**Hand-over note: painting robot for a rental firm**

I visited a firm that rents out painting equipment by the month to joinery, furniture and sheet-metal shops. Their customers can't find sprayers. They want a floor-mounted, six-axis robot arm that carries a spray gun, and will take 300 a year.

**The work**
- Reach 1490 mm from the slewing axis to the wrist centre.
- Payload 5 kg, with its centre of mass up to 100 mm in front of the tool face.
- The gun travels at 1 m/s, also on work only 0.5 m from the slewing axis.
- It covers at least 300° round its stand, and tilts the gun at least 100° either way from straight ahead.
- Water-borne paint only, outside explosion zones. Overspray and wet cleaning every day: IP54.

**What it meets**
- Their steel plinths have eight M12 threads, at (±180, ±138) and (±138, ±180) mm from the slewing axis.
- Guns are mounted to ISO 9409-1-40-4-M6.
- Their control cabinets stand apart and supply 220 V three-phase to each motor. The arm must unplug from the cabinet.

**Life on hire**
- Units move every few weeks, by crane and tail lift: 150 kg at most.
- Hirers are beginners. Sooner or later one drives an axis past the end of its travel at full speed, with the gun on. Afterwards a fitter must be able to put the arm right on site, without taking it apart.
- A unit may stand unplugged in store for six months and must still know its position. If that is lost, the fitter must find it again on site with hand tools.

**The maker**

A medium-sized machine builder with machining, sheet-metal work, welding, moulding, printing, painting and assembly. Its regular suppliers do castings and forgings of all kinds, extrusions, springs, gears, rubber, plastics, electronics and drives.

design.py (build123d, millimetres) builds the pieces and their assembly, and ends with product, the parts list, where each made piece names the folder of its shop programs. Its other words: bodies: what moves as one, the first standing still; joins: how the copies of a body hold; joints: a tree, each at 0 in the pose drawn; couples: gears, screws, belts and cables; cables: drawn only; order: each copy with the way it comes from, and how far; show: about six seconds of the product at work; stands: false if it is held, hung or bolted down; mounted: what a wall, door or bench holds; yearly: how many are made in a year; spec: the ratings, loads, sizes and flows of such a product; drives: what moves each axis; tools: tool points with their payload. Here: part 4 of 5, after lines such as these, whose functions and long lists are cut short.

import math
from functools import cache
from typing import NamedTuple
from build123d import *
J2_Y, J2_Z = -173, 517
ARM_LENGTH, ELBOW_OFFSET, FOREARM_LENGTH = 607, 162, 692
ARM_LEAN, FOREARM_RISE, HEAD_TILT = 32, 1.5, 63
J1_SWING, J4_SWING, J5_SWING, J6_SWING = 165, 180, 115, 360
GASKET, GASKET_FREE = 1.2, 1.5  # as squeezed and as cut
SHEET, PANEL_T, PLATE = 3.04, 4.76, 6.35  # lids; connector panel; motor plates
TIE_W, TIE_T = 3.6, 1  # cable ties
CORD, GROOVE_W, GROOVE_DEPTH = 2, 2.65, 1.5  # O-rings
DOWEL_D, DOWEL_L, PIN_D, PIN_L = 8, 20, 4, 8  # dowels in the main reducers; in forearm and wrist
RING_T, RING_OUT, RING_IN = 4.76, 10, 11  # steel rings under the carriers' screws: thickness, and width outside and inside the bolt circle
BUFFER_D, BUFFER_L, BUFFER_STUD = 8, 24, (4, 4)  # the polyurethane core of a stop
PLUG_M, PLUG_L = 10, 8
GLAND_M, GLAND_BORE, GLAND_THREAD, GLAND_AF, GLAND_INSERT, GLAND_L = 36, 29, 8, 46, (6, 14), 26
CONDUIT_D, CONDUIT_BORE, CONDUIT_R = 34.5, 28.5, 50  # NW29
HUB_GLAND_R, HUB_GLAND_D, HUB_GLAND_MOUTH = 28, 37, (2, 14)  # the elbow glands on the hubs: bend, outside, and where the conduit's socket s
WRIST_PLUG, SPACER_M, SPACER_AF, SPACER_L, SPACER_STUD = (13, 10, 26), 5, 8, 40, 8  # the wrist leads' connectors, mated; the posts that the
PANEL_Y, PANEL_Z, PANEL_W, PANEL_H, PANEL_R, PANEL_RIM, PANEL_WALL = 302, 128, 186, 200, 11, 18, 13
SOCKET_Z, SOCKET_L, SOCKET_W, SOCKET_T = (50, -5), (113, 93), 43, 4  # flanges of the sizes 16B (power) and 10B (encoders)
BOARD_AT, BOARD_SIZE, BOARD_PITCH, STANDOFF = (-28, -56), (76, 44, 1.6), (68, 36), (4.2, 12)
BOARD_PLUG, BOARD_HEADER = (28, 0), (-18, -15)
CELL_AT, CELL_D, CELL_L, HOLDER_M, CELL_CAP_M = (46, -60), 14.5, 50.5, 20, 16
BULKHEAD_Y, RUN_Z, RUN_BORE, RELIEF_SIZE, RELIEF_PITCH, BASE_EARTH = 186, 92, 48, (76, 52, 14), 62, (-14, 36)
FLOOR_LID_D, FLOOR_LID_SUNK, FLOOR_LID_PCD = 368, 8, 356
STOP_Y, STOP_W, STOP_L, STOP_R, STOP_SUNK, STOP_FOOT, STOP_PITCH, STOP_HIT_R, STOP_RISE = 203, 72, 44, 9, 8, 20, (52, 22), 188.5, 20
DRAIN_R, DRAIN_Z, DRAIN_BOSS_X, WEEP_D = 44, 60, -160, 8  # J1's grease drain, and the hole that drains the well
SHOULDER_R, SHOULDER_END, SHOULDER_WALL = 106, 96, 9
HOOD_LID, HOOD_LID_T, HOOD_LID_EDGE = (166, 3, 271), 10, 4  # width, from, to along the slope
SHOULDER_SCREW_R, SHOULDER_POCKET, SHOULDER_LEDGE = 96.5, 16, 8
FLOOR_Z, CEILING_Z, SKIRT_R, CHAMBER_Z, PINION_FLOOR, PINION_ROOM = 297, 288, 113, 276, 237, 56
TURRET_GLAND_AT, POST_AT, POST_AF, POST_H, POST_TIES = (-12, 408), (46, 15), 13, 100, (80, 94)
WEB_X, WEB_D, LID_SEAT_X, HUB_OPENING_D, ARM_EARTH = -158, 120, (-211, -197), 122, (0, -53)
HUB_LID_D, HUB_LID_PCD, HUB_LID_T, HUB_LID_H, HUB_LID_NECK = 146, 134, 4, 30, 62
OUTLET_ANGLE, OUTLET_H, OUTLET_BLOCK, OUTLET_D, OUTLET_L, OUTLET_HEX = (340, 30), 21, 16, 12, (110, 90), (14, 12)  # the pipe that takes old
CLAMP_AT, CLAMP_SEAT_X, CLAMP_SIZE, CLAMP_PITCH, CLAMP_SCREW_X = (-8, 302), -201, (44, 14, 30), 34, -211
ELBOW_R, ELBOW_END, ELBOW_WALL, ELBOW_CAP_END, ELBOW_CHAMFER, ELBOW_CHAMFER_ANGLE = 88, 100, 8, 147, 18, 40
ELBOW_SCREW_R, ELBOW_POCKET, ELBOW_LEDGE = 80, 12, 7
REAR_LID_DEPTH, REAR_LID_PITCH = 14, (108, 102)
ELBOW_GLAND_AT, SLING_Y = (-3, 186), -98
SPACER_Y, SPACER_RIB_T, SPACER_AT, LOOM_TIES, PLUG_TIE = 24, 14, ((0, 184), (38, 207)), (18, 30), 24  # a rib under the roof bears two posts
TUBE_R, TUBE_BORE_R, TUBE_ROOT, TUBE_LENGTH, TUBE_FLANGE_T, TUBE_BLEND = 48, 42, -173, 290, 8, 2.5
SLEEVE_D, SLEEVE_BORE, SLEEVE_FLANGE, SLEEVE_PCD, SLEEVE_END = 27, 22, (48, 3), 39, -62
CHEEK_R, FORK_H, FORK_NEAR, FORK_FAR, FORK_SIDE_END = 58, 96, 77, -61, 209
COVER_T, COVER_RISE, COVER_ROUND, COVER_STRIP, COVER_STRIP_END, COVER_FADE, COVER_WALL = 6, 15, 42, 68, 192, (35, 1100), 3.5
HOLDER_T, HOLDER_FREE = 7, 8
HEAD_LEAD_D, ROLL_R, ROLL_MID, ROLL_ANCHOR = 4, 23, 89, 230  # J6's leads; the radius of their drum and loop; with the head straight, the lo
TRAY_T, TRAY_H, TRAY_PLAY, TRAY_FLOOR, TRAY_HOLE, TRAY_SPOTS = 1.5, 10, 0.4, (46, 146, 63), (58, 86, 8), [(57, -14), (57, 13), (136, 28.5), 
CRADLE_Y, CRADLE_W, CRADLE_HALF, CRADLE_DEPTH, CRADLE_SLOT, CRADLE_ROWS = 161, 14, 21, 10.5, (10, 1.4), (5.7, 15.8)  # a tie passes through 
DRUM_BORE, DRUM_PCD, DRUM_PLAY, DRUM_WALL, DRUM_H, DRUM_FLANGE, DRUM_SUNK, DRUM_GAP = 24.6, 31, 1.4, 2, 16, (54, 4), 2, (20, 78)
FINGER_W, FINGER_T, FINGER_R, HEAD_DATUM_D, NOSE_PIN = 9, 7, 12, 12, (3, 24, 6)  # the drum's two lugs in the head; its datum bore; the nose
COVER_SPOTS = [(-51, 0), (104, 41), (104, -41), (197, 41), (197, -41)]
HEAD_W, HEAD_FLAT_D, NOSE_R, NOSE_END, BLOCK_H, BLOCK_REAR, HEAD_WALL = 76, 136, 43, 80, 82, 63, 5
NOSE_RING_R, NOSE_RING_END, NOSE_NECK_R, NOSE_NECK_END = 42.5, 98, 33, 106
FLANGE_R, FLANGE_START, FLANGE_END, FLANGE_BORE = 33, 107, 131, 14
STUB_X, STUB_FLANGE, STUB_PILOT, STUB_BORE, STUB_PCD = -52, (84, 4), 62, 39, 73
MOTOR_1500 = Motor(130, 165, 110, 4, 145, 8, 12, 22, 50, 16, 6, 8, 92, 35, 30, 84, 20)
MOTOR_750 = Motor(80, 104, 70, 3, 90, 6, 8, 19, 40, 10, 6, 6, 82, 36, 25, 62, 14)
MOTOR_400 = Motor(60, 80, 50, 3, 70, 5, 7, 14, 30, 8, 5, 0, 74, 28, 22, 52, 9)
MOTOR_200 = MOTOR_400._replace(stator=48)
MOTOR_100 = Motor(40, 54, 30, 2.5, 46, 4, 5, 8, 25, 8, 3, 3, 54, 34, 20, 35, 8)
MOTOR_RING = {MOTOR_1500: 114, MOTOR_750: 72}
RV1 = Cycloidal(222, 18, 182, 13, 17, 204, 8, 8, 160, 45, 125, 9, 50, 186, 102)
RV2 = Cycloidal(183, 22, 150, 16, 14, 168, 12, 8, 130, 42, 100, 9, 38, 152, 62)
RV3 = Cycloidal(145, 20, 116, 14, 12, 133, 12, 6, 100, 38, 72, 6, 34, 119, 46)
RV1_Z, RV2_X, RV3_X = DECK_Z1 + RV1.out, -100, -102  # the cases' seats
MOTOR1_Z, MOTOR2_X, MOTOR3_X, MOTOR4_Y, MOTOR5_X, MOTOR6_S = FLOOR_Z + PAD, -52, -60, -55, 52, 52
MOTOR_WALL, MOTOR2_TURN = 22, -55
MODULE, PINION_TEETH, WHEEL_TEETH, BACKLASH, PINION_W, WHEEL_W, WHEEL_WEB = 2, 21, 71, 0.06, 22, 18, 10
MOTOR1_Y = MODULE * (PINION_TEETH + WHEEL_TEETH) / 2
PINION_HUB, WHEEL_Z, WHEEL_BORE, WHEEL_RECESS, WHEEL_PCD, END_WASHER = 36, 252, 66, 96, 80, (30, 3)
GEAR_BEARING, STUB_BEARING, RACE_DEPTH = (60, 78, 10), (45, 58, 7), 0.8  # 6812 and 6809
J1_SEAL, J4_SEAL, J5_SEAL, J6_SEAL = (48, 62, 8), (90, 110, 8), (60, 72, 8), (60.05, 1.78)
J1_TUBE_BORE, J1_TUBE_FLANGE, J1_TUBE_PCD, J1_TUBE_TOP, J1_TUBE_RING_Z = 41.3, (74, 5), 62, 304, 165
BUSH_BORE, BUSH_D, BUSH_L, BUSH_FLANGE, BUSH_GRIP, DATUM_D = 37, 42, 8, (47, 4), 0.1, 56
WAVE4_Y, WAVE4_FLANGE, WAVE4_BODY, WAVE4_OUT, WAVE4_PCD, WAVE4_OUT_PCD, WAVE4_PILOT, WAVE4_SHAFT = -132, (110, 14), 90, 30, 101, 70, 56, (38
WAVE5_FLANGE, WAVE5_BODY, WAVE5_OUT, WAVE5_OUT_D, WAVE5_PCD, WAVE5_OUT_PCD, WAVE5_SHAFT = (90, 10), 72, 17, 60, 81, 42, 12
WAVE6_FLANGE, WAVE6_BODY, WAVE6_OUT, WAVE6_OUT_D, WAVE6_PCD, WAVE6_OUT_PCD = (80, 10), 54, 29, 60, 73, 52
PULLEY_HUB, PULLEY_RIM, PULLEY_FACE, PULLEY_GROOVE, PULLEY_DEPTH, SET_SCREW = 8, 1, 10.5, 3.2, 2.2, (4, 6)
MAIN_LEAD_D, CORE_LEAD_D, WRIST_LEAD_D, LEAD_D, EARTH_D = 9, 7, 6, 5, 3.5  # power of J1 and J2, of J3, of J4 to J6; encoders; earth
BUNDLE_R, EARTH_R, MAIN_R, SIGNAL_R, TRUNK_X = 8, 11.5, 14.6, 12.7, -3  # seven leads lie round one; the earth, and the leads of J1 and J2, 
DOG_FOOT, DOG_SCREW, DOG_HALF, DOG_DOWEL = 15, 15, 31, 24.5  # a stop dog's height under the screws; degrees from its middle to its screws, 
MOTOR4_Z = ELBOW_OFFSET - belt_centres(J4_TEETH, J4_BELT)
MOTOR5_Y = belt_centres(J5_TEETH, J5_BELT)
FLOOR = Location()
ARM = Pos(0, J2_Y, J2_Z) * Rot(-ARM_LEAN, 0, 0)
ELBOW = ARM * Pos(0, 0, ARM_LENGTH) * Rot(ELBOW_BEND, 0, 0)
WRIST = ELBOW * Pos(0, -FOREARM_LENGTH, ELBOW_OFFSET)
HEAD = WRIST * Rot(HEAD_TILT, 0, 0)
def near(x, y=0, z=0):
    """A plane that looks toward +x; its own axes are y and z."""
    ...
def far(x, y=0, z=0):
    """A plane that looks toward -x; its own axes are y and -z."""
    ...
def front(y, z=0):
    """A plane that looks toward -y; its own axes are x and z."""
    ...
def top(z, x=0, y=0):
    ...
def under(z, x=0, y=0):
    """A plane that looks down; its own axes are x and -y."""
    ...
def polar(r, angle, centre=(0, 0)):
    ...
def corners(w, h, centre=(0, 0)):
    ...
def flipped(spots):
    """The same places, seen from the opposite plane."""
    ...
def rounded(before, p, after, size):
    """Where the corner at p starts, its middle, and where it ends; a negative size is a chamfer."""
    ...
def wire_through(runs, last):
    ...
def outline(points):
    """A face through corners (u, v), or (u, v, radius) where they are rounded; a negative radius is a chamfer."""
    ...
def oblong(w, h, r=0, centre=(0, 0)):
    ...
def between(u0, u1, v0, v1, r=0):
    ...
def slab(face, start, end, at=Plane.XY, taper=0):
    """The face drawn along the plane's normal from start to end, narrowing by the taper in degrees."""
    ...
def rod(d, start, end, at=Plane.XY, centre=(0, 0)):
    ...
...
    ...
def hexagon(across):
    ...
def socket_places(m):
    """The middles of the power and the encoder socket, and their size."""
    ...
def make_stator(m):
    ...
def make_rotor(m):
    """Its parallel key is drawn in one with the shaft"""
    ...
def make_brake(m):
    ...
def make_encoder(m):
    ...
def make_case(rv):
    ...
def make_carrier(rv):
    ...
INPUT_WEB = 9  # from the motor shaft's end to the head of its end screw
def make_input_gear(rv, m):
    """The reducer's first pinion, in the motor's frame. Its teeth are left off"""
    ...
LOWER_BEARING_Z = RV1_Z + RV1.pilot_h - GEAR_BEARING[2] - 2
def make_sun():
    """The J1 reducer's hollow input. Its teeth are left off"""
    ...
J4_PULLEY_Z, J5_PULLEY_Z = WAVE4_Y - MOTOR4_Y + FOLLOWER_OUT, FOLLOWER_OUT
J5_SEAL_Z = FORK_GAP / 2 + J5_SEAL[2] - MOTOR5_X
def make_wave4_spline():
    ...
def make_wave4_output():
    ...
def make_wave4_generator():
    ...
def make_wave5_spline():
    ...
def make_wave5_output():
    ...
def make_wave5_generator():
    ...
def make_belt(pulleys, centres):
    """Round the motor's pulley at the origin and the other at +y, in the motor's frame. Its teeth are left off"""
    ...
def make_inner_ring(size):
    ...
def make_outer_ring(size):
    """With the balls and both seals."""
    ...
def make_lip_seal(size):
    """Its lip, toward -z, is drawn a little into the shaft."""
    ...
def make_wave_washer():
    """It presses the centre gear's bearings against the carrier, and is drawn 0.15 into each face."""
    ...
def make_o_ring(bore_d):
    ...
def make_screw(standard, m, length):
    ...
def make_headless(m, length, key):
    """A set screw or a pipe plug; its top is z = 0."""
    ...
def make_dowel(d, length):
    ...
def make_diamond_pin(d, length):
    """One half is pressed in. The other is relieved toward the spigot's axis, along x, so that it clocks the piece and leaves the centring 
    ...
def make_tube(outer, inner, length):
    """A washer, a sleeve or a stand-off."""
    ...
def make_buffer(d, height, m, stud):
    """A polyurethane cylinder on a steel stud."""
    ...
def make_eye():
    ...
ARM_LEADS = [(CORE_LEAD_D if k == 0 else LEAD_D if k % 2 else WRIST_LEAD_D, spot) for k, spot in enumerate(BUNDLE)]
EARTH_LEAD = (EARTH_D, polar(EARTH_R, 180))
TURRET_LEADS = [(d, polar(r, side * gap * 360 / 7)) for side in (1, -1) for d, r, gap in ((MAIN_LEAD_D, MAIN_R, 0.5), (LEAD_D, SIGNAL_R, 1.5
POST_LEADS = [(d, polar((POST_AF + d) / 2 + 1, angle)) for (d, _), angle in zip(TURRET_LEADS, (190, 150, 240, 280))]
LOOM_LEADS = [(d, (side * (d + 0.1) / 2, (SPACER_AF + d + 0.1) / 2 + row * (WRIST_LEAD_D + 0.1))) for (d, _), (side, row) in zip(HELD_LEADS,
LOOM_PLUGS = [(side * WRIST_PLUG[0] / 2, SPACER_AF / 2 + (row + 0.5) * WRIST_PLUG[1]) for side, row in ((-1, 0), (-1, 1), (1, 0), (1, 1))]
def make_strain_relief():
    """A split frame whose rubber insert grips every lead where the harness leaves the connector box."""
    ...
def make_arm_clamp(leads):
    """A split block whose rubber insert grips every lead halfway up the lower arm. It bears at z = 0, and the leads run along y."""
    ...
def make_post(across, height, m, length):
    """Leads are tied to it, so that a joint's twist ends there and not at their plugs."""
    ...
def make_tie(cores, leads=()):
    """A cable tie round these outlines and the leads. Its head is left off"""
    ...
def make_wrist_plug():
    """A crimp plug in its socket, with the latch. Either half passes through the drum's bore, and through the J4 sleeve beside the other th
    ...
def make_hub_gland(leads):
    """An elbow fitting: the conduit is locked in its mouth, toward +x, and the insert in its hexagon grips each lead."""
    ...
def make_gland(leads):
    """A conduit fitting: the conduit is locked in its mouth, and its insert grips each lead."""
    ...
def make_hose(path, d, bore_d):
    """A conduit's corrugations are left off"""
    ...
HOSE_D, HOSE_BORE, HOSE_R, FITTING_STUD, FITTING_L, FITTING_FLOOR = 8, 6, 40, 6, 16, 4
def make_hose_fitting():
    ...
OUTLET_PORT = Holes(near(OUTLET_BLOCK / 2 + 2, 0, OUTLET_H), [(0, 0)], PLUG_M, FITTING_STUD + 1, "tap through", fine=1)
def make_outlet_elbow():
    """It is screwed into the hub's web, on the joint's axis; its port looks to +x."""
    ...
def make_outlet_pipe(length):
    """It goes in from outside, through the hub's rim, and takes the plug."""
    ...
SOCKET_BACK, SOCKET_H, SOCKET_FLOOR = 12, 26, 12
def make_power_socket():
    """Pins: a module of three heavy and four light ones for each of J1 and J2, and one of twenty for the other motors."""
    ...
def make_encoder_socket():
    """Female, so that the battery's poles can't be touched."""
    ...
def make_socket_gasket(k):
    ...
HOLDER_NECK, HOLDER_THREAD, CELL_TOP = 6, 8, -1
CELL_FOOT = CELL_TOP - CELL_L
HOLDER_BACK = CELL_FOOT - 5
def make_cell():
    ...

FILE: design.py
def make_cell_holder():
    room, body, flange = CELL_D / 2 + 0.25, HOLDER_M / 2 - 1, HOLDER_M / 2 + 3
    return turned_piece([(0, HOLDER_BACK), (body, HOLDER_BACK, C), (body, -HOLDER_THREAD), (HOLDER_M / 2, -HOLDER_THREAD, C), (HOLDER_M / 2, 0), (flange, 0), (flange, HOLDER_NECK, C), (CELL_CAP_M / 2, HOLDER_NECK),
                         (CELL_CAP_M / 2, -2), (room, -2), (room, CELL_FOOT - 3), (3, CELL_FOOT - 3), (3, CELL_FOOT), (0, CELL_FOOT)])


def make_cell_cap():
    nub = CELL_TOP - HOLDER_NECK
    with BuildPart() as part:
        add(turned([(0, nub), (3, nub), (3, -HOLDER_NECK), (CELL_CAP_M / 2, -HOLDER_NECK, C), (CELL_CAP_M / 2, 0), (HOLDER_M / 2 + 2, 0), (HOLDER_M / 2 + 2, 8, -1), (0, 8)]))
        cut(slab(oblong(16, 2), 6, 8))
    return part.part


def make_lead_clip():
    """A P-clip on its screw's axis. It grips both J6 leads, one above the other, at the fixed end of their loop."""
    middle, half, high = -ROLL_R - TRAY_SPOTS[0][1], HEAD_LEAD_D / 2 + 0.05, TRAY_H - TRAY_T
    with BuildPart() as part:
        add([slab(between(middle, 4, 0, CLIP_T), -CLIP_W / 2, CLIP_W / 2, near(0)), slab(outline([(middle + half + CLIP_T, 0), (middle + half + CLIP_T, high + CLIP_T, 3), (middle - half - CLIP_T, high + CLIP_T, 3), (middle - half - CLIP_T, 0)]), -CLIP_W / 2, CLIP_W / 2, near(0))])
        cut(slab(outline([(middle + half, -1), (middle + half, high, 2), (middle - half, high, 2), (middle - half, -1)]), -CLIP_W, CLIP_W, near(0)))
        drill(cleared(top(CLIP_T), [(0, 0)], 3, CLIP_T))
    return part.part


LUG_T, LUG_L = 1, 18


def make_earth_lug():
    with BuildPart() as part:
        add([rod(12, 0, LUG_T), slab(oblong(LUG_L, 5, 0, (LUG_L / 2, 0)), 0, LUG_T), rod(5.4, LUG_L - 8, LUG_L, near(0, 0, 2.8))])
        cut(rod(6.4, 0, LUG_T))
    return part.part


# ---- Where everything sits ----
def point(frame, *at):
    return list((frame * Pos(*at)).position)


def way(frame, *along):
    """A direction of the frame, its z if none is named."""
    return list((frame * Pos(*(along or (0, 0, 1)))).position - frame.position)

def lift(frame, z, spot=(0, 0)):
    return frame * Pos(*spot, z)


def over(frame, z=0, spot=(0, 0)):
    """The frame, turned over at that height."""
    return frame * Pos(*spot, z) * Rot(180, 0, 0)


def clock(frame, angle):
    return frame * Rot(0, 0, angle)


def radial(frame, z, spot):
    """The frame, moved to the spot and turned until its x points away from its axis."""
    return clock(lift(frame, z, spot), math.degrees(math.atan2(spot[1], spot[0])))


def gasket_on(face):
    return lift(face, (GASKET - GASKET_FREE) / 2)


SUNK = GROOVE_DEPTH - CORD / 2  # an O-ring's middle, under the face of its groove
UNIT1, UNIT2, UNIT3 = under(RV1_Z).location, J2_FACE.location, ELBOW * J3_FACE.location
CARRIER2, CARRIER3 = ARM * far(RV2_X).location, ARM * far(RV3_X, 0, ARM_LENGTH).location
UNIT4, UNIT5, UNIT6 = ELBOW * J4_FACE.location, WRIST * J5_FACE.location, HEAD * NOSE_FACE.location
MOTOR1, MOTOR2 = under(MOTOR1_Z, 0, MOTOR1_Y).location, clock(far(MOTOR2_X, J2_Y, J2_Z).location, -90 - MOTOR2_TURN)
MOTOR3, MOTOR4 = clock(ELBOW * far(MOTOR3_X).location, 180), ELBOW * front(MOTOR4_Y, MOTOR4_Z).location
MOTOR5, MOTOR6 = clock(WRIST * near(MOTOR5_X, MOTOR5_Y).location, -90), clock(HEAD * front(-MOTOR6_S).location, 90)
STATOR5 = clock(MOTOR5, 180)  # its leads leave on the front side, where the fork has room
ROTOR1, SUN = clock(MOTOR1, -90), clock(FLOOR, 90)
PULLEY_PLACES = [lift(MOTOR4, MOTOR_400.collar), over(UNIT4, J4_PULLEY_Z), lift(MOTOR5, MOTOR_200.collar), over(UNIT5, J5_PULLEY_Z)]
ADAPTOR, TUBE, STUB = lift(UNIT4, WAVE4_OUT), ELBOW * front(TUBE_ROOT, ELBOW_OFFSET).location, WRIST * STUB_FACE.location
SHOULDER_RIM, ELBOW_RIM, REAR_RIM = near(SHOULDER_END, J2_Y, J2_Z).location, ELBOW * near(ELBOW_END).location, ELBOW * CASE_BACK.location
HUB_RIMS = [ARM * far(hub.lid_x, 0, hub.z).location for hub in HUBS]
WEBS = [ARM * far(WEB_X, 0, hub.z).location for hub in HUBS]
COVER_RIMS = [WRIST * near(FORK_NEAR).location, WRIST * far(FORK_FAR).location]
PANEL_RIM_FACE = clock(PANEL.location, 180)
PANEL_PLACE, STOP, DECK = lift(PANEL_RIM_FACE, GASKET), STOP_SEAT.location, under(DECK_UNDER).location
FLOOR_RIM, SIDE_FACE = under(FLOOR_LID_SUNK).location, ELBOW * SIDE.location
BOARD, CELL = over(PANEL_PLACE, PANEL_T - STANDOFF[1], BOARD_AT), lift(PANEL_PLACE, PANEL_T, CELL_AT)
SOCKET_RIMS = [lift(PANEL_PLACE, PANEL_T, (0, z)) for z in SOCKET_Z]
RELIEF, POST, HOLDER = BULKHEAD.location, Pos(*POST_AT, MOTOR1_Z), lift(TUBE, TUBE_END + (HOLDER_T - HOLDER_FREE) / 2)
TRAY, DRUM = WRIST * far(FORK_FAR).location, HEAD * far(FORK_FAR).location
LEAD_CLIP, DRUM_TIE, CRADLE = lift(TRAY, TRAY_T, TRAY_SPOTS[0]), DRUM * DRUM_TIE_PLANE.location, TRAY * near(CRADLE_Y).location
SPACERS = [ELBOW * place for place in SPACER_HOLES.places()]
CRADLE_PLUGS = [(-v, WRIST_PLUG[0] / 2 - CRADLE_DEPTH) for _, (_, v) in HELD_LEADS]
# In the order of the held leads, under the far wrist cover and then in the elbow; each one's z points to the rear.
WRIST_PLUGS = [clock(lift(CRADLE, 0, spot), 90) for spot in CRADLE_PLUGS] + [lift(SPACERS[1], PLUG_TIE, spot) for spot in LOOM_PLUGS]
J6_TIE, J6_TIED = lift(MOTOR6, 8 - MOTOR_100.stator - MOTOR_100.brake), (socket_places(MOTOR_100)[1][0], (MOTOR_100.side + HEAD_LEAD_D) / 2)
NOSE_DOWEL = lift(HEAD * NOSE_PIN_HOLE.places()[0], -NOSE_PIN[2])
HATCHES, OUTLETS = [ARM * hub.hatch().location for hub in HUBS], [ARM * hub.outlet(OUTLET_PORT.face.origin.X).location for hub in HUBS]
OUTLET_ELBOWS = [clock(web, -angle) for web, angle in zip(WEBS, OUTLET_ANGLE)]
CLAMP = ARM * near(CLAMP_SEAT_X, *CLAMP_AT).location
BUSHES = [under(DECK_UNDER - J1_TUBE_FLANGE[1]).location, Pos(0, 0, J1_TUBE_TOP)]
FITTINGS = [DRAIN_PORTS[0].places()[0], near(DRAIN_BOSS_X, 0, DRAIN_Z).location]
LUGS = [lift(RELIEF, 0, BASE_EARTH), clock(lift(WEBS[1], 0, ARM_EARTH), 180)]
DOGS = [(dog, lift(clock(case, dog.turn), dog.rv.flange_t)) for dog, case in ((DOG2, UNIT2), (DOG3, UNIT3))]
PADS = [place * holes.places()[0] for dog, place in DOGS for holes in dog.pad_holes()]
BUMPERS = [STOP * flank.location for flank in STOP_FLANKS]
DOG_DOWELS = [[lift(case * place, -dog.dowel[1] / 2) for place in dog.case_holes().places()] for dog, case in ((DOG2, UNIT2), (DOG3, UNIT3))]
J5_OUTPUT = HEAD * J5_FACE.location
PIN_SEATS = [*[(ADAPTOR, hole) for hole in ADAPTOR_PIN_HOLES], (WRIST, FORK_PIN_HOLE), (HEAD, HEAD_PIN_HOLE), (lift(UNIT6, WAVE6_OUT), FLANGE_JIG_HOLES[0])]
PINS = [radial(frame * hole.face.location, -PIN_L / 2, hole.spots[0]) for frame, hole in PIN_SEATS]
HUB_LIDS = [lift(rim, GASKET) for rim in HUB_RIMS]
SWIVELS = [lift(lid, LID_NECK_Z) for lid in HUB_LIDS]
# Each hub gland points along its conduit: at J2 to the turret's gland, at J3 to the rear and upward.
HUB_GLAND_ANGLE = math.degrees(math.atan2(TURRET_GLAND_AT[1] - J2_Z, TURRET_GLAND_AT[0] - J2_Y)), 20
HUB_GLAND_X = [x - GASKET - LID_NECK_Z - SWIVEL_TOP for x in LID_SEAT_X]
GLANDS = [TURRET_GLAND.location, clock(far(HUB_GLAND_X[0], J2_Y, J2_Z).location, -HUB_GLAND_ANGLE[0]), clock(ELBOW * far(HUB_GLAND_X[1]).location, -HUB_GLAND_ANGLE[1]), ELBOW * ELBOW_GLAND.location]
HUB_MOUTHS = [gland * near(HUB_GLAND_R, 0, GLAND_INSERT[0] + HUB_GLAND_R).location for gland in GLANDS[1:3]]
PLUGS = [*[lift(place, -PLUG_M) for place in J1_PORTS.places()], lift(J2_PLUG.location, -1.5), lift(OUTLETS[0], OUTLET_L[0]), lift(ELBOW * J3_PLUG.location, -1.5), lift(OUTLETS[1], OUTLET_L[1]),
         lift(DRAIN_PORTS[1].places()[0], -1.5)]
CARRIERS = [(RV1, UNIT1), (RV2, CARRIER2), (RV3, CARRIER3)]


class Screws(NamedTuple):
    """A set of like screws: the body that they ride on, the face under their heads, and their places on it."""
    body: str
    face: Location
    spots: list
    m: int
    length: int
    standard: str = "ISO4762"
    finish: str = "blackened steel"


ORANGE, BUTTON, CENTRE = "#f08214 paint", "ISO7380", [(0, 0)]


def motor_screws(body, frame, m, length):
    return Screws(body, over(frame, -m.flange), flipped(motor_spots(m)), m.screw, length)


# Screws on reducers, gears and pulleys are class 12.9 and go in with thread locker; those that pass through into a closed room, with thread sealant.
# The zinc on class 12.9 screws and on the stop dogs is zinc flake, which doesn't make them brittle; the screws' torques go by its friction.
SCREWS = {
    "Stop screw": Screws("base", lift(STOP, STOP_FOOT - STOP_HOLES.sink[1]), STOP_SPOTS, 8, 30, finish="zinc steel"),
    "J1 tube screw": Screws("base", lift(DECK, J1_TUBE_FLANGE[1]), J1_TUBE_SPOTS, 5, 16),
    "Base earth screw": Screws("base", lift(LUGS[0], LUG_T), CENTRE, 6, 10, finish="zinc steel"),
    "Relief screw": Screws("base", lift(RELIEF, RELIEF_SIZE[2]), RELIEF_SPOTS, 5, 25, finish="zinc steel"),
    "J1 carrier screw": Screws("base", lift(DECK, RING_T), carrier_spots(RV1), 10, 40),
    "Floor screw": Screws("base", lift(FLOOR_RIM, GASKET + SHEET), FLOOR_LID_SPOTS, 5, 12, BUTTON, "zinc steel"),
    "Panel screw": Screws("base", lift(PANEL_PLACE, PANEL_T), PANEL_SPOTS, 5, 12, BUTTON, "zinc steel"),
    "Socket screw": Screws("base", lift(PANEL_PLACE, PANEL_T + GASKET + SOCKET_T), SOCKET_SPOTS, 4, 10, finish="zinc steel"),
    "Board screw": Screws("base", lift(BOARD, BOARD_SIZE[2]), corners(*BOARD_PITCH), 3, 6, BUTTON, "zinc steel"),
    "Centre gear screw": Screws("J1 input", lift(SUN, WHEEL_Z + WHEEL_WEB), WHEEL_SPOTS, 5, 16),
    "J1 case screw": Screws("turret", lift(UNIT1, RV1.flange_t), case_spots(RV1), RV1.screw, 35, finish="zinc steel"),
    "J1 motor screw": motor_screws("turret", MOTOR1, MOTOR_1500, 25),
    "J1 end screw": Screws("J1 rotor", lift(ROTOR1, MOTOR_1500.collar + PINION_L + END_WASHER[1]), CENTRE, 8, 20),
    "Hood screw": Screws("turret", lift(HOOD.location, GASKET + HOOD_LID_T - HOOD_LID_HOLES.sink[1]), HOOD_SPOTS, 5, 16, finish=ORANGE),
    "J2 case screw": Screws("turret", lift(UNIT2, RV2.flange_t), case_spots(RV2)[2:], RV2.screw, 40, finish="zinc steel"),
    "J2 dog screw": Screws("turret", lift(UNIT2, RV2.flange_t + DOG_FOOT), case_spots(RV2)[:2], RV2.screw, 55, finish="zinc steel"),
    "J2 motor screw": motor_screws("turret", MOTOR2, MOTOR_1500, 25),
    "J2 end screw": Screws("J2 rotor", lift(MOTOR2, MOTOR_1500.shaft_l + INPUT_WEB), CENTRE, 8, 25),
    "Shoulder cap screw": Screws("turret", lift(SHOULDER_RIM, GASKET + SHOULDER_LEDGE), SHOULDER_SPOTS, 6, 20),
    "J2 carrier screw": Screws("arm", lift(WEBS[0], RING_T), carrier_spots(RV2), 10, 40, finish="zinc steel"),
    "J3 carrier screw": Screws("arm", lift(WEBS[1], RING_T), carrier_spots(RV3), 10, 40, finish="zinc steel"),
    "Arm earth screw": Screws("arm", lift(LUGS[1], LUG_T), CENTRE, 6, 10, finish="zinc steel"),
    "J2 lid screw": Screws("arm", lift(HUB_LIDS[0], HUB_LID_T), HUB_LID_SPOTS, 4, 12, BUTTON, "zinc steel"),
    "J3 lid screw": Screws("arm", lift(HUB_LIDS[1], HUB_LID_T), HUB_LID_SPOTS, 4, 12, BUTTON, "zinc steel"),
    "J2 hatch screw": Screws("arm", lift(HATCHES[0], SHEET), HATCH_SPOTS, 4, 10, BUTTON, "zinc steel"),
    "J3 hatch screw": Screws("arm", lift(HATCHES[1], SHEET), HATCH_SPOTS, 4, 10, BUTTON, "zinc steel"),
    "Clamp screw": Screws("arm", ARM * far(CLAMP_SCREW_X, *CLAMP_AT).location, CLAMP_SPOTS, 5, 20, BUTTON, "zinc steel"),
    "J3 case screw": Screws("elbow", lift(UNIT3, RV3.flange_t), case_spots(RV3)[2:], RV3.screw, 35, finish="zinc steel"),
    "J3 dog screw": Screws("elbow", lift(UNIT3, RV3.flange_t + DOG_FOOT), case_spots(RV3)[:2], RV3.screw, 50, finish="zinc steel"),
    "J3 motor screw": motor_screws("elbow", MOTOR3, MOTOR_750, 20),
    "J3 end screw": Screws("J3 rotor", lift(MOTOR3, MOTOR_750.shaft_l + INPUT_WEB), CENTRE, 6, 20),
    "Elbow cap screw": Screws("elbow", lift(ELBOW_RIM, GASKET + ELBOW_LEDGE), ELBOW_SPOTS, 5, 16),
    "J4 motor screw": motor_screws("elbow", MOTOR4, MOTOR_400, 12),
    "J4 plate screw": Screws("elbow", over(MOTOR4), flipped(J4_PLATE_SPOTS), 5, 16),
    "J4 case screw": Screws("elbow", lift(UNIT4, WAVE4_FLANGE[1]), WAVE4_SPOTS, 4, 25),
    "Rear lid screw": Screws("elbow", lift(REAR_RIM, REAR_LID_DEPTH - REAR_LID_HOLES.sink[1]), REAR_LID_SPOTS, 4, 16),
    "Side lid screw": Screws("elbow", lift(SIDE_FACE, GASKET + SHEET), SIDE_SPOTS, 4, 12, BUTTON, "zinc steel"),
    "Adaptor screw": Screws("forearm", lift(ADAPTOR, ADAPTOR_TOP), WAVE4_OUT_SPOTS, 5, 25),
    "Sleeve screw": Screws("forearm", lift(ADAPTOR, ADAPTOR_TOP + SLEEVE_FLANGE[1]), SLEEVE_SPOTS, 3, 8),
    "Tube root screw": Screws("forearm", lift(TUBE, TUBE_FLANGE_T), ROOT_SPOTS, 5, 16, finish=ORANGE),
    "Tube tip screw": Screws("forearm", over(TUBE, TUBE_LENGTH - TUBE_FLANGE_T), TIP_SPOTS, 5, 16, finish=ORANGE),
    "J5 case screw": Screws("forearm", lift(UNIT5, WAVE5_FLANGE[1]), WAVE5_SPOTS, 4, 20),
    "J5 motor screw": motor_screws("forearm", MOTOR5, MOTOR_200, 12),
    "J5 plate screw": Screws("forearm", lift(MOTOR5, PLATE), J5_PLATE_SLOTS, 4, 12),
    "Stub screw": Screws("forearm", lift(STUB, STUB_FLANGE[1]), STUB_SPOTS, 4, 12),
    "Lead clip screw": Screws("forearm", lift(LEAD_CLIP, CLIP_T), CENTRE, 3, 8, BUTTON, "zinc steel"),
    "Tray screw": Screws("forearm", lift(TRAY, TRAY_T), TRAY_SPOTS[1:], 3, 8, BUTTON, "zinc steel"),
    "Drum screw": Screws("head", DRUM * DRUM_HOLES.face.location, DRUM_SPOTS, 3, 35),
    "Near cover screw": Screws("forearm", lift(COVER_RIMS[0], GASKET + COVER_T - COVER_HOLES.sink[1]), COVER_SPOTS, 4, 12),
    "Far cover screw": Screws("forearm", lift(COVER_RIMS[1], GASKET + COVER_T - COVER_HOLES.sink[1]), COVER_SPOTS, 4, 12),
    "Head screw": Screws("head", HEAD * far(HEAD_WEB_X).location, WAVE5_OUT_SPOTS, 5, 16),
    "J6 motor screw": motor_screws("head", MOTOR6, MOTOR_100, 10),
    "J6 end screw": Screws("J6 rotor", lift(MOTOR6, MOTOR_100.shaft_l + 4), CENTRE, 3, 10),
    "Nose screw": Screws("head", lift(UNIT6, NOSE_RING_END - NOSE_END - NOSE_RING_HOLES.sink[1]), WAVE6_SPOTS, 3, 25),
    "Flange screw": Screws("flange", lift(UNIT6, FLANGE_END - NOSE_END - FLANGE_HOLES[0].sink[1]), WAVE6_OUT_SPOTS, 4, 20),
}


def screws(name):
    s = SCREWS[name]
    return [lift(s.face, 0, spot) * make_screw(s.standard, s.m, s.length) for spot in s.spots]


# ---- Harness ----
# The cabinet, left out here, holds the six drives, the 24 V supply, the brake relays and the two-channel stop circuit, which cuts the drives and drops the brakes.
# Motor rail: 220 V three-phase from each drive, through the power socket. Peak current, contacts, and the cores of each motor's own lead:
#   J1, J2 22 A on 40 A contacts, 4 x 1.5 mm2; J3 13 A on 16 A contacts, 4 x 0.75; J4 8 A, J5 5 A, J6 3 A on 16 A contacts, 4 x 0.5.
#   The leads of J5 and J6 part at 8.5 A plugs behind the J4 pulley, so that the J4 belt comes off over their ends, and again under the far wrist cover.
# Earth: each motor's fourth core earths its link, from the power socket's frame. Base and lower arm carry no motor, so each has a 2.5 mm2 lead to a stud on bare metal.
# Brake rail: 24 V 3.5 A from the brake relays, through the power socket, on two more cores of each motor's lead (0.3 to 0.9 A each).
# Encoder rail: 5 V 0.9 A and RS-485 from each drive, through the encoder socket (36 poles, and 6 for the screens), on one screened lead of three pairs to each encoder.
# Back-up rail: 3.6 V 0.3 mA from the battery, through the board's fuse and diodes, to the encoder socket and the third pair of each encoder lead.
#   The cell is changed from outside; the board's 0.47 F hold the encoders for a quarter of an hour.
# The leads are torsion cable with thin ETFE insulation, for 360 degrees a metre, and are gripped at both ends of each twisting length:
#   J1 165 degrees in 0.46 m, strain relief to post; J4 180 degrees in 0.5 m, straight from the elbow's post to the lead holder.
#   J2 and J3 83 degrees in 0.33 m or more, hub gland to the clamp halfway up the arm. There they hang loose, in a bow with over 20 mm of slack; the turn asks 17 at most.
#   In the conduits they are gripped at both ends by glands of the same link, and neither twist nor slide.
# The leads of J5 and J6 are moulded into their motors. J6's are cores of 1.1 mm (0.25 mm2) in two braided sleeves, one a screen, sewn side by side: they roll at 20 core diameters.
def via(body, frame, at, along):
    return body, Vector(point(frame, *at)), Vector(way(frame, *along)).normalized()


PX, NX, PY, NY, PZ, NZ = (1, 0, 0), (-1, 0, 0), (0, 1, 0), (0, -1, 0), (0, 0, 1), (0, 0, -1)
LOOP_R, RISE_R, SLACK_X, SLACK_Y, SLACK_Z = 45, 52, 78, 250, (178, 150)
LOOP2_X, LOOP3_X = (x - GLAND_INSERT[0] - HUB_GLAND_R for x in HUB_GLAND_X)
J3_DETOUR = [(LOOP3_X, *polar(170, HUB_GLAND_ANGLE[1])), (-170, 165, ELBOW_GLAND_AT[1]), (-170, *ELBOW_GLAND_AT)]
RUN_X, BOW_Y, EXIT_R = CLAMP_SEAT_X + CLAMP_SIZE[2] / 2, 44, 3 * HEAD_LEAD_D + 1


def bent(frame, ends, depths, r, *between_them):
    """In the frame: from so deep in one fitting to so deep in the other, round these corners."""
    start, end = (lift(frame.inverse() * fitting, depth).position for fitting, depth in zip(ends, depths))
    at = [start, *map(Vector, between_them), end]
    return wire_through([(start, None, start), *[rounded(*three, r) for three in zip(at, at[1:], at[2:])]], end)


def inside(body, frame, path):
    count = math.ceil(path.length / 40)
    return [via(body, frame, path @ (k / count), path % (k / count)) for k in range(count + 1)]


def round_elbow(body, gland, sense):
    """Through a hub gland, from its insert to its mouth; the other way if sense is negative."""
    bend = [((HUB_GLAND_R - u, 0, GLAND_INSERT[0] + v), (v, 0, u)) for u, v in (polar(HUB_GLAND_R, 0), polar(HUB_GLAND_R, 45))]
    return [via(body, gland, at, Vector(along) * sense) for at, along in [((0, 0, 0), PZ), *bend][::sense]]


def arc(body, frame, centre, r, z, first, last):
    """Round an arc at height z, from one angle to the other."""
    count, sense = math.ceil(abs(last - first) / 60), math.copysign(90, last - first)
    return [via(body, frame, (*polar(r, angle, centre), z), (*polar(1, angle + sense), 0)) for angle in (first + (last - first) * k / count for k in range(count + 1))]


# Each conduit rests on turret or elbow with both its glands; the hub's lid turns round the inner one.
CONDUIT2 = bent(FLOOR, (GLANDS[0], HUB_MOUTHS[0]), (GLAND_INSERT[1], HUB_GLAND_MOUTH[0]), CONDUIT_R, (LOOP2_X, *TURRET_GLAND_AT))
CONDUIT3 = bent(ELBOW, (HUB_MOUTHS[1], GLANDS[3]), (HUB_GLAND_MOUTH[0], GLAND_INSERT[1]), CONDUIT_R, *J3_DETOUR)
DRAIN_HOSE = bent(FLOOR, FITTINGS, (FITTING_FLOOR, FITTING_FLOOR), HOSE_R, (-DRAIN_R, 0, DRAIN_Z))

TO_TURRET = [via("base", FLOOR, (TRUNK_X + LOOP_R, SLACK_Y, RUN_Z), NX), via("base", RELIEF, (TRUNK_X, 0, RELIEF_SIZE[2] + 2), NZ), via("base", FLOOR, (TRUNK_X, RISE_R, RUN_Z), NY),
             via("base", FLOOR, (TRUNK_X, 0, RUN_Z + RISE_R), PZ), via("turret", BUSHES[1], (TRUNK_X, 0, BUSH_FLANGE[1]), PZ)]
TO_ARM = TO_TURRET + [
    via("turret", FLOOR, (TRUNK_X, TURRET_GLAND_AT[0], TURRET_GLAND_AT[1] - LOOP_R), PZ), via("turret", FLOOR, (TRUNK_X - LOOP_R, *TURRET_GLAND_AT), NX),
    *inside("turret", FLOOR, CONDUIT2), *round_elbow("turret", GLANDS[1], -1), via("arm", ARM, (RUN_X, 0, RUN_X - HUB_GLAND_X[0]), PZ), via("arm", ARM, (RUN_X, BOW_Y, 175), PZ),
    *[via("arm", ARM, (RUN_X, CLAMP_AT[0], CLAMP_AT[1] + side * CLAMP_SIZE[1] / 2), PZ) for side in (-1, 1)]]
TO_ELBOW = TO_ARM + [
    via("arm", ARM, (RUN_X + 5, BOW_Y, 428), PZ), via("arm", ARM, (-175, 0, ARM_LENGTH - 62), PZ), via("arm", ARM, (-189, 0, ARM_LENGTH - 26), (-0.53, 0, 1)),
    *round_elbow("elbow", GLANDS[2], 1), *inside("elbow", ELBOW, CONDUIT3), via("elbow", ELBOW, (-58, *ELBOW_GLAND_AT), PX)]
TO_WRIST = [via("elbow", ELBOW, (0, SLEEVE_END + 4, ELBOW_OFFSET), NY), via("forearm", TUBE, (0, 0, 15), PZ), via("forearm", HOLDER, (0, 0, -130), PZ)]


def sections(trunk):
    """A plane across the bundle at each of the trunk's points, carried along without twist."""
    side, before, planes = Vector(PZ).cross(trunk[0][2]), trunk[0][2], []
    for _, at, along in trunk:
        side, before = (side - (before + along) * (side.dot(along) / (1 + before.dot(along)))).normalized(), along
        planes.append(Plane(at, side, along))
    return planes


def bundled(trunk, spot):
    return [(body, plane.from_local_coords(spot), along) for (body, _, along), plane in zip(trunk, sections(trunk))]


def leads_in(frame, leads):
    """Each lead's diameter, and where the bundle brings it through the frame's xy plane."""
    axis = Vector(way(frame))
    plane = min((p for p in sections(TO_ELBOW) if abs(p.z_dir.dot(axis)) > 0.999), key=lambda p: (p.origin - frame.position).length)
    return [(d, tuple((frame.inverse() * Pos(plane.from_local_coords(spot))).position)[:2]) for d, spot in leads]


def plug_in(body, frame, m, which, along):
    """The lead's end, on the face of the motor's socket that it comes to."""
    reach = Vector(along) * m.socket * (0.6 if along[2] else 0.5)
    return via(body, frame, Vector(socket_places(m)[which]) - reach, along)


def cable(d, finish, points):
    return {"d": d, "finish": finish, "through": [[body, list(at), list(along)] for body, at, along in points]}


def past_post(k):
    return [via("turret", POST, (*POST_LEADS[k][1], z), PZ) for z in (POST_TIES[0] - TIE_W, POST_H)]


def plug_end(body, k, side, along):
    """On the rear (1) or front (-1) face of one of the wrist leads' connectors."""
    return via(body, WRIST_PLUGS[k], (0, 0, side * WRIST_PLUG[2] / 2), along)


def to_elbow_plug(k):
    """Across the elbow's box, and back to a plug on its post."""
    (x, z), (u, v) = SPACER_AT[1], LOOM_PLUGS[k]
    return [via("elbow", ELBOW, (x + u - 25, SPACER_Y - 20 - 7 * (k // 2), z - v - 3), PX), plug_end("elbow", 4 + k, -1, PZ)]


def forearm_lead(k):
    """From its plug in the elbow round to the post, and through the J4 sleeve, the forearm and the lead holder to its plug under the far wrist cover."""
    start, spot = plug_end("elbow", 4 + k, 1, PZ), LOOM_LEADS[k][1]
    tied = [via("elbow", SPACERS[0], (*spot, z), NZ) for z in (PLUG_TIE + WRIST_PLUG[2] / 2, LOOM_TIES[0] - TIE_W)]
    across = tied[0][1] - start[1]
    return [start, ("elbow", start[1] + across / 2 + start[2] * across.length / 2, across.normalized()), *tied, *bundled(TO_WRIST, polar(4.25, (45, 315, 135, 225)[k])),
            *[via("forearm", HOLDER, (*HELD_LEADS[k][1], z), PZ) for z in (0, HOLDER_FREE)], plug_end("forearm", k, 1, NZ)]


def j5_lead(k):
    """From its plug, behind the motor's end and along its front side."""
    x, y, _ = socket_places(MOTOR_200)[k]
    bend = [via("forearm", STATOR5, (x, y, FORK_FAR + CRADLE_DEPTH + 13 - MOTOR5_X), PZ)] if k == 0 else []
    return [plug_end("forearm", k, -1, NZ), via("forearm", WRIST_PLUGS[k], (0, 0, -WRIST_PLUG[2] / 2 - (4, 7)[k]), NZ), *bend, plug_in("forearm", STATOR5, MOTOR_200, k, PZ)]


def j6_lead(k):
    """From its plug, under the tray and up through its floor, round to the clip, along the loop, onto the drum, and in through the drum's bore."""
    z, clip_y, turn_r, wrap = ROLL_LEVELS[k], TRAY_SPOTS[0][0] - CLIP_W / 2, ROLL_R / 2 + 1, ROLL_ANCHOR - HEAD_TILT
    loop_y, gap = ROLL_MID + ROLL_STROKE * HEAD_TILT / J5_SWING, ROLL_ANCHOR + DRUM_GAP[0] - 8
    return [plug_end("forearm", 2 + k, -1, NZ), via("forearm", TRAY, (TRAY_HOLE[1] + 6, 1 - 2 * (1 - k), z - 13), NX), via("forearm", TRAY, (TRAY_HOLE[0], 2 * turn_r - ROLL_R, z), NX),
            *arc("forearm", TRAY, (clip_y, turn_r - ROLL_R), turn_r, z, 90, 270), *arc("forearm", TRAY, (loop_y, 0), ROLL_R, z, -90, 90),
            *arc("forearm", TRAY, (0, 0), ROLL_R, z, 90, (90 + wrap) / 2), via("head", DRUM, (*polar(ROLL_R, ROLL_ANCHOR), z), (*polar(1, ROLL_ANCHOR + 90), 0)),
            *arc("head", DRUM, polar(ROLL_R - EXIT_R, gap), EXIT_R, z, gap, gap + 135)]


# For each motor its power and brake lead, then its encoder lead: the trunk that it follows, and its own way on to the socket.
BRANCHES = [
    (TO_TURRET, [*past_post(0), via("turret", FLOOR, (28, -21, 430), NY), via("turret", FLOOR, (18, -50, 401), NZ), via("turret", FLOOR, (12, -21, 372), PY), plug_in("turret", MOTOR1, MOTOR_1500, 0, NY)]),
    (TO_TURRET, [*past_post(1), plug_in("turret", MOTOR1, MOTOR_1500, 1, NX)]),
    (TO_TURRET, [*past_post(2), via("turret", FLOOR, (42, -28, 432), NY), via("turret", FLOOR, (26, -80, 432), NY), plug_in("turret", MOTOR2, MOTOR_1500, 0, NY)]),
    (TO_TURRET, [*past_post(3), via("turret", FLOOR, (53, -24, 434), NY), via("turret", FLOOR, (50, -110, 440), NY), plug_in("turret", MOTOR2, MOTOR_1500, 1, NZ)]),
    (TO_ELBOW, [via("elbow", ELBOW, (7, -12, 178), PX), via("elbow", ELBOW, (34, -12, 150), NZ), via("elbow", ELBOW, (34, -10, 98), NZ), via("elbow", ELBOW, (37, -9, 68), NZ), plug_in("elbow", MOTOR3, MOTOR_750, 0, PZ)]),
    (TO_ELBOW, [via("elbow", ELBOW, (-12, -14, 156), (2, 0, -1)), via("elbow", ELBOW, (22, 4, 143), (2, 3, -1)), via("elbow", ELBOW, (35, 28, 118), (0, 1, -2)), via("elbow", ELBOW, (38, 45, 75), (0, -1, -3)), plug_in("elbow", MOTOR3, MOTOR_750, 1, PX)]),
    *[(TO_ELBOW, [via("elbow", ELBOW, *bend), plug_in("elbow", MOTOR4, MOTOR_400, k, PX)]) for k, bend in enumerate((((-30, -2, 154), NZ), ((-34, 24, 158), (0, 1, -1))))],
    *[(TO_ELBOW, to_elbow_plug(k)) for k in range(4)],
]
J6_ENDS = [[via("head", HEAD, (-45, -4, -3), (10, -2, 9)), plug_in("head", MOTOR6, MOTOR_100, 0, NY)],
           [via("head", HEAD, (-56, -5, -7), (10, -5, 2)), via("head", MOTOR6, (*J6_TIED, -MOTOR6_S - 20), NZ), *[via("head", J6_TIE, (*J6_TIED, z), NZ) for z in (TIE_W, 0)], plug_in("head", MOTOR6, MOTOR_100, 1, NZ)]]
SOCKET_END, JACKETS = PANEL_T + GASKET - SOCKET_BACK, ("black rubber", "dark grey rubber")


def from_socket(which, k):
    """Out of the socket's back, and round a loop that lets the panel be drawn off by 100."""
    u, y, z = 9 * k - 10, SLACK_Y + 16 - 6 * k, SLACK_Z[which]
    return [via("base", PANEL_PLACE, (u, SOCKET_Z[which], SOCKET_END), NZ), via("base", FLOOR, (PANEL_Y - y - u, y, z), PX), via("base", FLOOR, (SLACK_X - 10 * which, y, (z + RUN_Z) / 2 + 8 * which), NZ)]


CABLES = [
    *[cable(d, JACKETS[k % 2], [*from_socket(k % 2, k // 2), *bundled(trunk, spot), *end]) for k, ((d, spot), (trunk, end)) in enumerate(zip(TURRET_LEADS + ARM_LEADS, BRANCHES))],
    *[cable(d, JACKETS[k % 2], forearm_lead(k)) for k, (d, _) in enumerate(HELD_LEADS)],
    *[cable(HELD_LEADS[k][0], JACKETS[k], j5_lead(k)) for k in (0, 1)],
    *[cable(HEAD_LEAD_D, JACKETS[k], [*j6_lead(k), *end]) for k, end in enumerate(J6_ENDS)],
    cable(EARTH_D, "green rubber", [*from_socket(0, -1), via("base", LUGS[0], (LUG_L + 45, -12, 40), (-1, 1, -2)), via("base", LUGS[0], (LUG_L, 0, 2.8), NX)]),
    cable(EARTH_D, "green rubber", [*from_socket(0, 5.6), *bundled(TO_ARM, EARTH_LEAD[1]), via("arm", ARM, (-178, -25, 440), PZ), via("arm", ARM, (-174, -56, ARM_LENGTH + 10), PZ),
                                    via("arm", LUGS[1], (LUG_L, 0, 2.8), NX)]),
    *[cable(1.5, colour, [via("base", CELL, (0, -4 * v, HOLDER_BACK), NZ), via("base", CELL, (-CELL_AT[0] / 2, -2 * v, HOLDER_BACK - 15), NX), via("base", BOARD, (BOARD_PLUG[0], v, BOARD_SIZE[2]), NZ)])
      for v, colour in ((-1.25, "red rubber"), (1.25, "black rubber"))],
    *[cable(1.5, "red rubber" if k < 6 else "black rubber", [via("base", BOARD, (BOARD_HEADER[0] + 2.5 * k, BOARD_HEADER[1], BOARD_SIZE[2]), PZ), via("base", PANEL_PLACE, (2.5 * k - 35, SOCKET_Z[1] - 24, -24), PY),
                                                           via("base", PANEL_PLACE, (2.5 * k - 28, SOCKET_Z[1] - 10, SOCKET_END), PZ)]) for k in range(7)],
]


if __name__ == "__main__":
    hub_lid, hub_gasket, cover, cover_gasket = make_hub_lid(), make_hub_gasket(), make_wrist_cover(), make_cover_gasket()
    swivel, hatch_lid, outlet_elbow, j2_leads = make_swivel_bush(), make_hatch_lid(), make_outlet_elbow(), [*ARM_LEADS, EARTH_LEAD]
    dowel, pin, lug, buffer = make_diamond_pin(DOWEL_D, DOWEL_L), make_diamond_pin(PIN_D, PIN_L), make_earth_lug(), make_buffer(BUFFER_D, BUFFER_L, *BUFFER_STUD)
    dog_dowels, sleeve, j3_sleeve = [make_dowel(*dog.dowel) for dog, _ in DOGS], make_crush_sleeve(), make_j3_crush_sleeve()
    plug, set_screw, fitting, bush = make_headless(PLUG_M, PLUG_L, 5), make_headless(*SET_SCREW, 2), make_hose_fitting(), make_tube_bush()
    eye, tie, wrist_plug = make_eye(), make_tie([hexagon(POST_AF)], POST_LEADS), make_wrist_plug()
    spacer, loom_tie = make_post(SPACER_AF, SPACER_L, SPACER_M, SPACER_STUD), make_tie([hexagon(SPACER_AF)], LOOM_LEADS)
    cradle_tie = make_tie([between(CRADLE_SLOT[1] / 2, CRADLE_HALF + TRAY_T, -CRADLE_DEPTH - TRAY_T, TRAY_T), *[oblong(WRIST_PLUG[1], WRIST_PLUG[0], 0, spot) for spot in CRADLE_PLUGS[1::2]]])
    standoff, inner_ring, outer_ring = make_tube(STANDOFF[0], 3, STANDOFF[1]), make_inner_ring(GEAR_BEARING), make_outer_ring(GEAR_BEARING)
    assembly = Compound(children=[
        FLOOR * make_base(),  # Base
        STOP * make_stop_block(),  # Stop block
        *[place * buffer for place in BUMPERS],  # Bumper
        *[place * sleeve for place in BUMPERS + PADS[:2]],  # Crush sleeve
        DECK * make_j1_pressure_ring(),  # J1 pressure ring
        *[place * fitting for place in FITTINGS],  # Hose fitting
        FLOOR * make_hose(DRAIN_HOSE, HOSE_D, HOSE_BORE),  # Drain hose
        Pos(0, 0, DECK_UNDER) * make_j1_tube(),  # J1 cable tube
        *[place * bush for place in BUSHES],  # Tube bush
        Pos(0, 0, J1_TUBE_RING_Z) * make_o_ring(J1_SEAL[0] - 2 * GROOVE_DEPTH),  # J1 tube ring
        *[place * lug for place in LUGS],  # Earth lug
        RELIEF * make_strain_relief(),  # Strain relief
        gasket_on(FLOOR_RIM) * make_floor_gasket(),  # Floor gasket
        lift(FLOOR_RIM, GASKET) * make_floor_lid(),  # Floor lid
        gasket_on(PANEL_RIM_FACE) * make_panel_gasket(),  # Panel gasket
        PANEL_PLACE * make_panel(),  # Connector panel
        gasket_on(SOCKET_RIMS[0]) * make_socket_gasket(0),  # Socket gasket
        gasket_on(SOCKET_RIMS[1]) * make_socket_gasket(1),  # Encoder socket gasket
        lift(SOCKET_RIMS[0], GASKET) * make_power_socket(),  # Power socket
        lift(SOCKET_RIMS[1], GASKET) * make_encoder_socket(),  # Encoder socket
        *[over(PANEL_PLACE, PANEL_T, spot) * standoff for spot in STANDOFF_SPOTS],  # Standoff
        BOARD * make_battery_board(),  # Battery board
        CELL * make_cell(),  # Battery
        CELL * make_cell_holder(),  # Battery holder
        lift(CELL, HOLDER_NECK) * make_cell_cap(),  # Battery cap

        FLOOR * make_turret(),  # Turret
        UNIT1 * make_case(RV1),  # J1 reducer case
        UNIT1 * make_carrier(RV1),  # J1 reducer carrier
        SUN * make_sun(),  # J1 reducer input
        lift(UNIT1, SUNK) * make_o_ring(RV1.ring),  # J1 case ring
        lift(UNIT1, RV1.out - SUNK) * make_o_ring(RV1.carrier_ring),  # J1 carrier ring
        lift(SUN, WHEEL_Z) * make_centre_gear(),  # Centre gear
        Pos(0, 0, LOWER_BEARING_Z) * inner_ring,  # Lower bearing inner ring
        Pos(0, 0, LOWER_BEARING_Z) * outer_ring,  # Lower bearing outer ring
        Pos(0, 0, CHAMBER_Z) * inner_ring,  # Upper bearing inner ring
        Pos(0, 0, CHAMBER_Z) * outer_ring,  # Upper bearing outer ring
        Pos(0, 0, CHAMBER_Z + GEAR_BEARING[2]) * make_wave_washer(),  # Wave washer
        Pos(0, 0, J1_SEAL_Z) * make_lip_seal(J1_SEAL),  # J1 seal
        MOTOR1 * make_stator(MOTOR_1500),  # J1 stator
        ROTOR1 * make_rotor(MOTOR_1500),  # J1 rotor
        MOTOR1 * make_brake(MOTOR_1500),  # J1 brake
        MOTOR1 * make_encoder(MOTOR_1500),  # J1 encoder
        lift(MOTOR1, -SUNK) * make_o_ring(MOTOR_RING[MOTOR_1500]),  # J1 motor ring
        lift(ROTOR1, MOTOR_1500.collar) * make_pinion(),  # Pinion
        lift(ROTOR1, MOTOR_1500.collar + PINION_L) * make_tube(END_WASHER[0], 8.4, END_WASHER[1]),  # End washer
        gasket_on(HOOD.location) * make_hood_gasket(),  # Hood gasket
        lift(HOOD.location, GASKET) * make_hood_lid(),  # Hood lid
        *[face.location * eye for face in EYE_FACES],  # Lifting eye
        POST * make_post(POST_AF, POST_H, 8, 12),  # Lead post
        *[lift(POST, z) * tie for z in POST_TIES],  # Post tie

        UNIT2 * make_case(RV2),  # J2 reducer case
        CARRIER2 * make_carrier(RV2),  # J2 reducer carrier
        MOTOR2 * make_input_gear(RV2, MOTOR_1500),  # J2 reducer input
        lift(UNIT2, SUNK) * make_o_ring(RV2.ring),  # J2 case ring
        lift(CARRIER2, RV2.out - SUNK) * make_o_ring(RV2.carrier_ring),  # J2 carrier ring
        DOGS[0][1] * make_j2_dog(),  # J2 stop dog
        *[place * dog_dowels[0] for place in DOG_DOWELS[0]],  # J2 dog dowel
        *[place * buffer for place in PADS],  # Dog pad
        MOTOR2 * make_stator(MOTOR_1500),  # J2 stator
        MOTOR2 * make_rotor(MOTOR_1500),  # J2 rotor
        MOTOR2 * make_brake(MOTOR_1500),  # J2 brake
        MOTOR2 * make_encoder(MOTOR_1500),  # J2 encoder
        lift(MOTOR2, -SUNK) * make_o_ring(MOTOR_RING[MOTOR_1500]),  # J2 motor ring
        gasket_on(SHOULDER_RIM) * make_shoulder_gasket(),  # Shoulder gasket
        lift(SHOULDER_RIM, GASKET) * make_shoulder_cap(),  # Shoulder cap

        ARM * make_lower_arm(),  # Lower arm
        WEBS[0] * make_j2_pressure_ring(),  # J2 pressure ring
        WEBS[1] * make_j3_pressure_ring(),  # J3 pressure ring
        *[gasket_on(rim) * hub_gasket for rim in HUB_RIMS],  # Hub gasket
        *[place * hub_lid for place in HUB_LIDS],  # Hub lid
        *[place * swivel for place in SWIVELS],  # Swivel bush
        *[place * hatch_lid for place in HATCHES],  # Hatch lid
        *[place * outlet_elbow for place in OUTLET_ELBOWS],  # Outlet elbow
        OUTLETS[0] * make_outlet_pipe(OUTLET_L[0]),  # J2 outlet pipe
        OUTLETS[1] * make_outlet_pipe(OUTLET_L[1]),  # J3 outlet pipe
        CLAMP * make_arm_clamp(leads_in(CLAMP * front(0).location, j2_leads)),  # Arm clamp
        GLANDS[0] * make_gland(leads_in(GLANDS[0], j2_leads)),  # J2 gland
        GLANDS[1] * make_hub_gland(leads_in(GLANDS[1], j2_leads)),  # J2 hub gland
        GLANDS[2] * make_hub_gland(leads_in(GLANDS[2], ARM_LEADS)),  # J3 hub gland
        GLANDS[3] * make_gland(leads_in(GLANDS[3], ARM_LEADS)),  # J3 gland
        FLOOR * make_hose(CONDUIT2, CONDUIT_D, CONDUIT_BORE),  # J2 conduit
        ELBOW * make_hose(CONDUIT3, CONDUIT_D, CONDUIT_BORE),  # J3 conduit
        *[place * plug for place in PLUGS],  # Grease plug
        *[radial(place, rv.out - DOWEL_L / 2, dowel_spot(rv)[0]) * dowel for rv, place in CARRIERS],  # Dowel
        *[place * pin for place in PINS],  # Clocking pin

        ELBOW * make_elbow_housing(),  # Elbow housing
        UNIT3 * make_case(RV3),  # J3 reducer case

        CARRIER3 * make_carrier(RV3),  # J3 reducer carrier
        MOTOR3 * make_input_gear(RV3, MOTOR_750),  # J3 reducer input
        lift(UNIT3, SUNK) * make_o_ring(RV3.ring),  # J3 case ring
        lift(CARRIER3, RV3.out - SUNK) * make_o_ring(RV3.carrier_ring),  # J3 carrier ring
        DOGS[1][1] * make_j3_dog(),  # J3 stop dog
        *[place * dog_dowels[1] for place in DOG_DOWELS[1]],  # J3 dog dowel
        *[place * j3_sleeve for place in PADS[2:]],  # J3 crush sleeve
        MOTOR3 * make_stator(MOTOR_750),  # J3 stator
        MOTOR3 * make_rotor(MOTOR_750),  # J3 rotor
        MOTOR3 * make_brake(MOTOR_750),  # J3 brake
        MOTOR3 * make_encoder(MOTOR_750),  # J3 encoder
        lift(MOTOR3, -SUNK) * make_o_ring(MOTOR_RING[MOTOR_750]),  # J3 motor ring
        gasket_on(ELBOW_RIM) * make_elbow_gasket(),  # Elbow gasket
        lift(ELBOW_RIM, GASKET) * make_elbow_cap(),  # Elbow cap

        MOTOR4 * make_stator(MOTOR_400),  # J4 stator
        MOTOR4 * make_rotor(MOTOR_400),  # J4 rotor
        MOTOR4 * make_brake(MOTOR_400),  # J4 brake
        MOTOR4 * make_encoder(MOTOR_400),  # J4 encoder
        MOTOR4 * make_j4_plate(),  # J4 motor plate
        PULLEY_PLACES[0] * make_j4_motor_pulley(),  # J4 motor pulley
        PULLEY_PLACES[1] * make_j4_pulley(),  # J4 pulley
        MOTOR4 * make_belt(J4_PULLEYS, ELBOW_OFFSET - MOTOR4_Z),  # J4 belt
        UNIT4 * make_wave4_spline(),  # J4 circular spline
        UNIT4 * make_wave4_output(),  # J4 flexspline
        UNIT4 * make_wave4_generator(),  # J4 wave generator
        lift(UNIT4, WAVE4_OUT - 1 - J4_SEAL[2]) * make_lip_seal(J4_SEAL),  # J4 seal
        *[place * spacer for place in SPACERS],  # Elbow post
        *[lift(SPACERS[0], z) * loom_tie for z in LOOM_TIES],  # Loom tie
        lift(SPACERS[1], PLUG_TIE) * make_tie([hexagon(SPACER_AF), *[oblong(*WRIST_PLUG[:2], 0, spot) for spot in LOOM_PLUGS]]),  # Plug tie
        gasket_on(SIDE_FACE) * make_side_gasket(),  # Side gasket
        lift(SIDE_FACE, GASKET) * make_side_lid(),  # Side lid
        gasket_on(REAR_RIM) * make_rear_gasket(),  # Rear gasket
        lift(REAR_RIM, GASKET) * make_rear_lid(),  # Rear lid
        ADAPTOR * make_j4_adaptor(),  # J4 adaptor
        lift(ADAPTOR, ADAPTOR_TOP) * make_j4_sleeve(),  # J4 cable sleeve
        TUBE * make_forearm_tube(),  # Forearm tube
        HOLDER * make_lead_holder(),  # Lead holder

        WRIST * make_wrist_fork(),  # Wrist fork
        STATOR5 * make_stator(MOTOR_200),  # J5 stator
        MOTOR5 * make_rotor(MOTOR_200),  # J5 rotor
        STATOR5 * make_brake(MOTOR_200),  # J5 brake
        STATOR5 * make_encoder(MOTOR_200),  # J5 encoder
        MOTOR5 * make_j5_plate(),  # J5 motor plate
        PULLEY_PLACES[2] * make_j5_motor_pulley(),  # J5 motor pulley
        PULLEY_PLACES[3] * make_j5_pulley(),  # J5 pulley
        *[place * pulley.set_screw() * set_screw for place, pulley in zip(PULLEY_PLACES, J4_PULLEYS + J5_PULLEYS)],  # Set screw
        clock(MOTOR5, 180) * make_belt(J5_PULLEYS, MOTOR5_Y),  # J5 belt
        UNIT5 * make_wave5_spline(),  # J5 circular spline
        J5_OUTPUT * make_wave5_output(),  # J5 flexspline
        UNIT5 * make_wave5_generator(),  # J5 wave generator
        over(UNIT5, J5_SEAL_Z) * make_lip_seal(J5_SEAL),  # J5 seal
        STUB * make_stub(),  # J5 stub
        lift(STUB, STUB_TIP) * make_inner_ring(STUB_BEARING),  # Stub bearing inner ring
        lift(STUB, STUB_TIP) * make_outer_ring(STUB_BEARING),  # Stub bearing outer ring
        LEAD_CLIP * make_lead_clip(),  # Lead clip
        TRAY * make_lead_tray(),  # Lead tray
        *[place * wrist_plug for place in WRIST_PLUGS[::2]],  # Wrist plug
        *[place * wrist_plug for place in WRIST_PLUGS[1::2]],  # Wrist encoder plug
        *[CRADLE * Rot(0, turn, 0) * Pos(0, 0, CRADLE_SLOT[0] / 4) * cradle_tie for turn in (0, 180)],  # Cradle tie
        *[gasket_on(rim) * cover_gasket for rim in COVER_RIMS],  # Cover gasket
        *[lift(rim, GASKET) * cover for rim in COVER_RIMS],  # Wrist cover

        HEAD * make_head(),  # Head
        MOTOR6 * make_stator(MOTOR_100),  # J6 stator
        MOTOR6 * make_rotor(MOTOR_100),  # J6 rotor
        MOTOR6 * make_brake(MOTOR_100),  # J6 brake
        MOTOR6 * make_encoder(MOTOR_100),  # J6 encoder
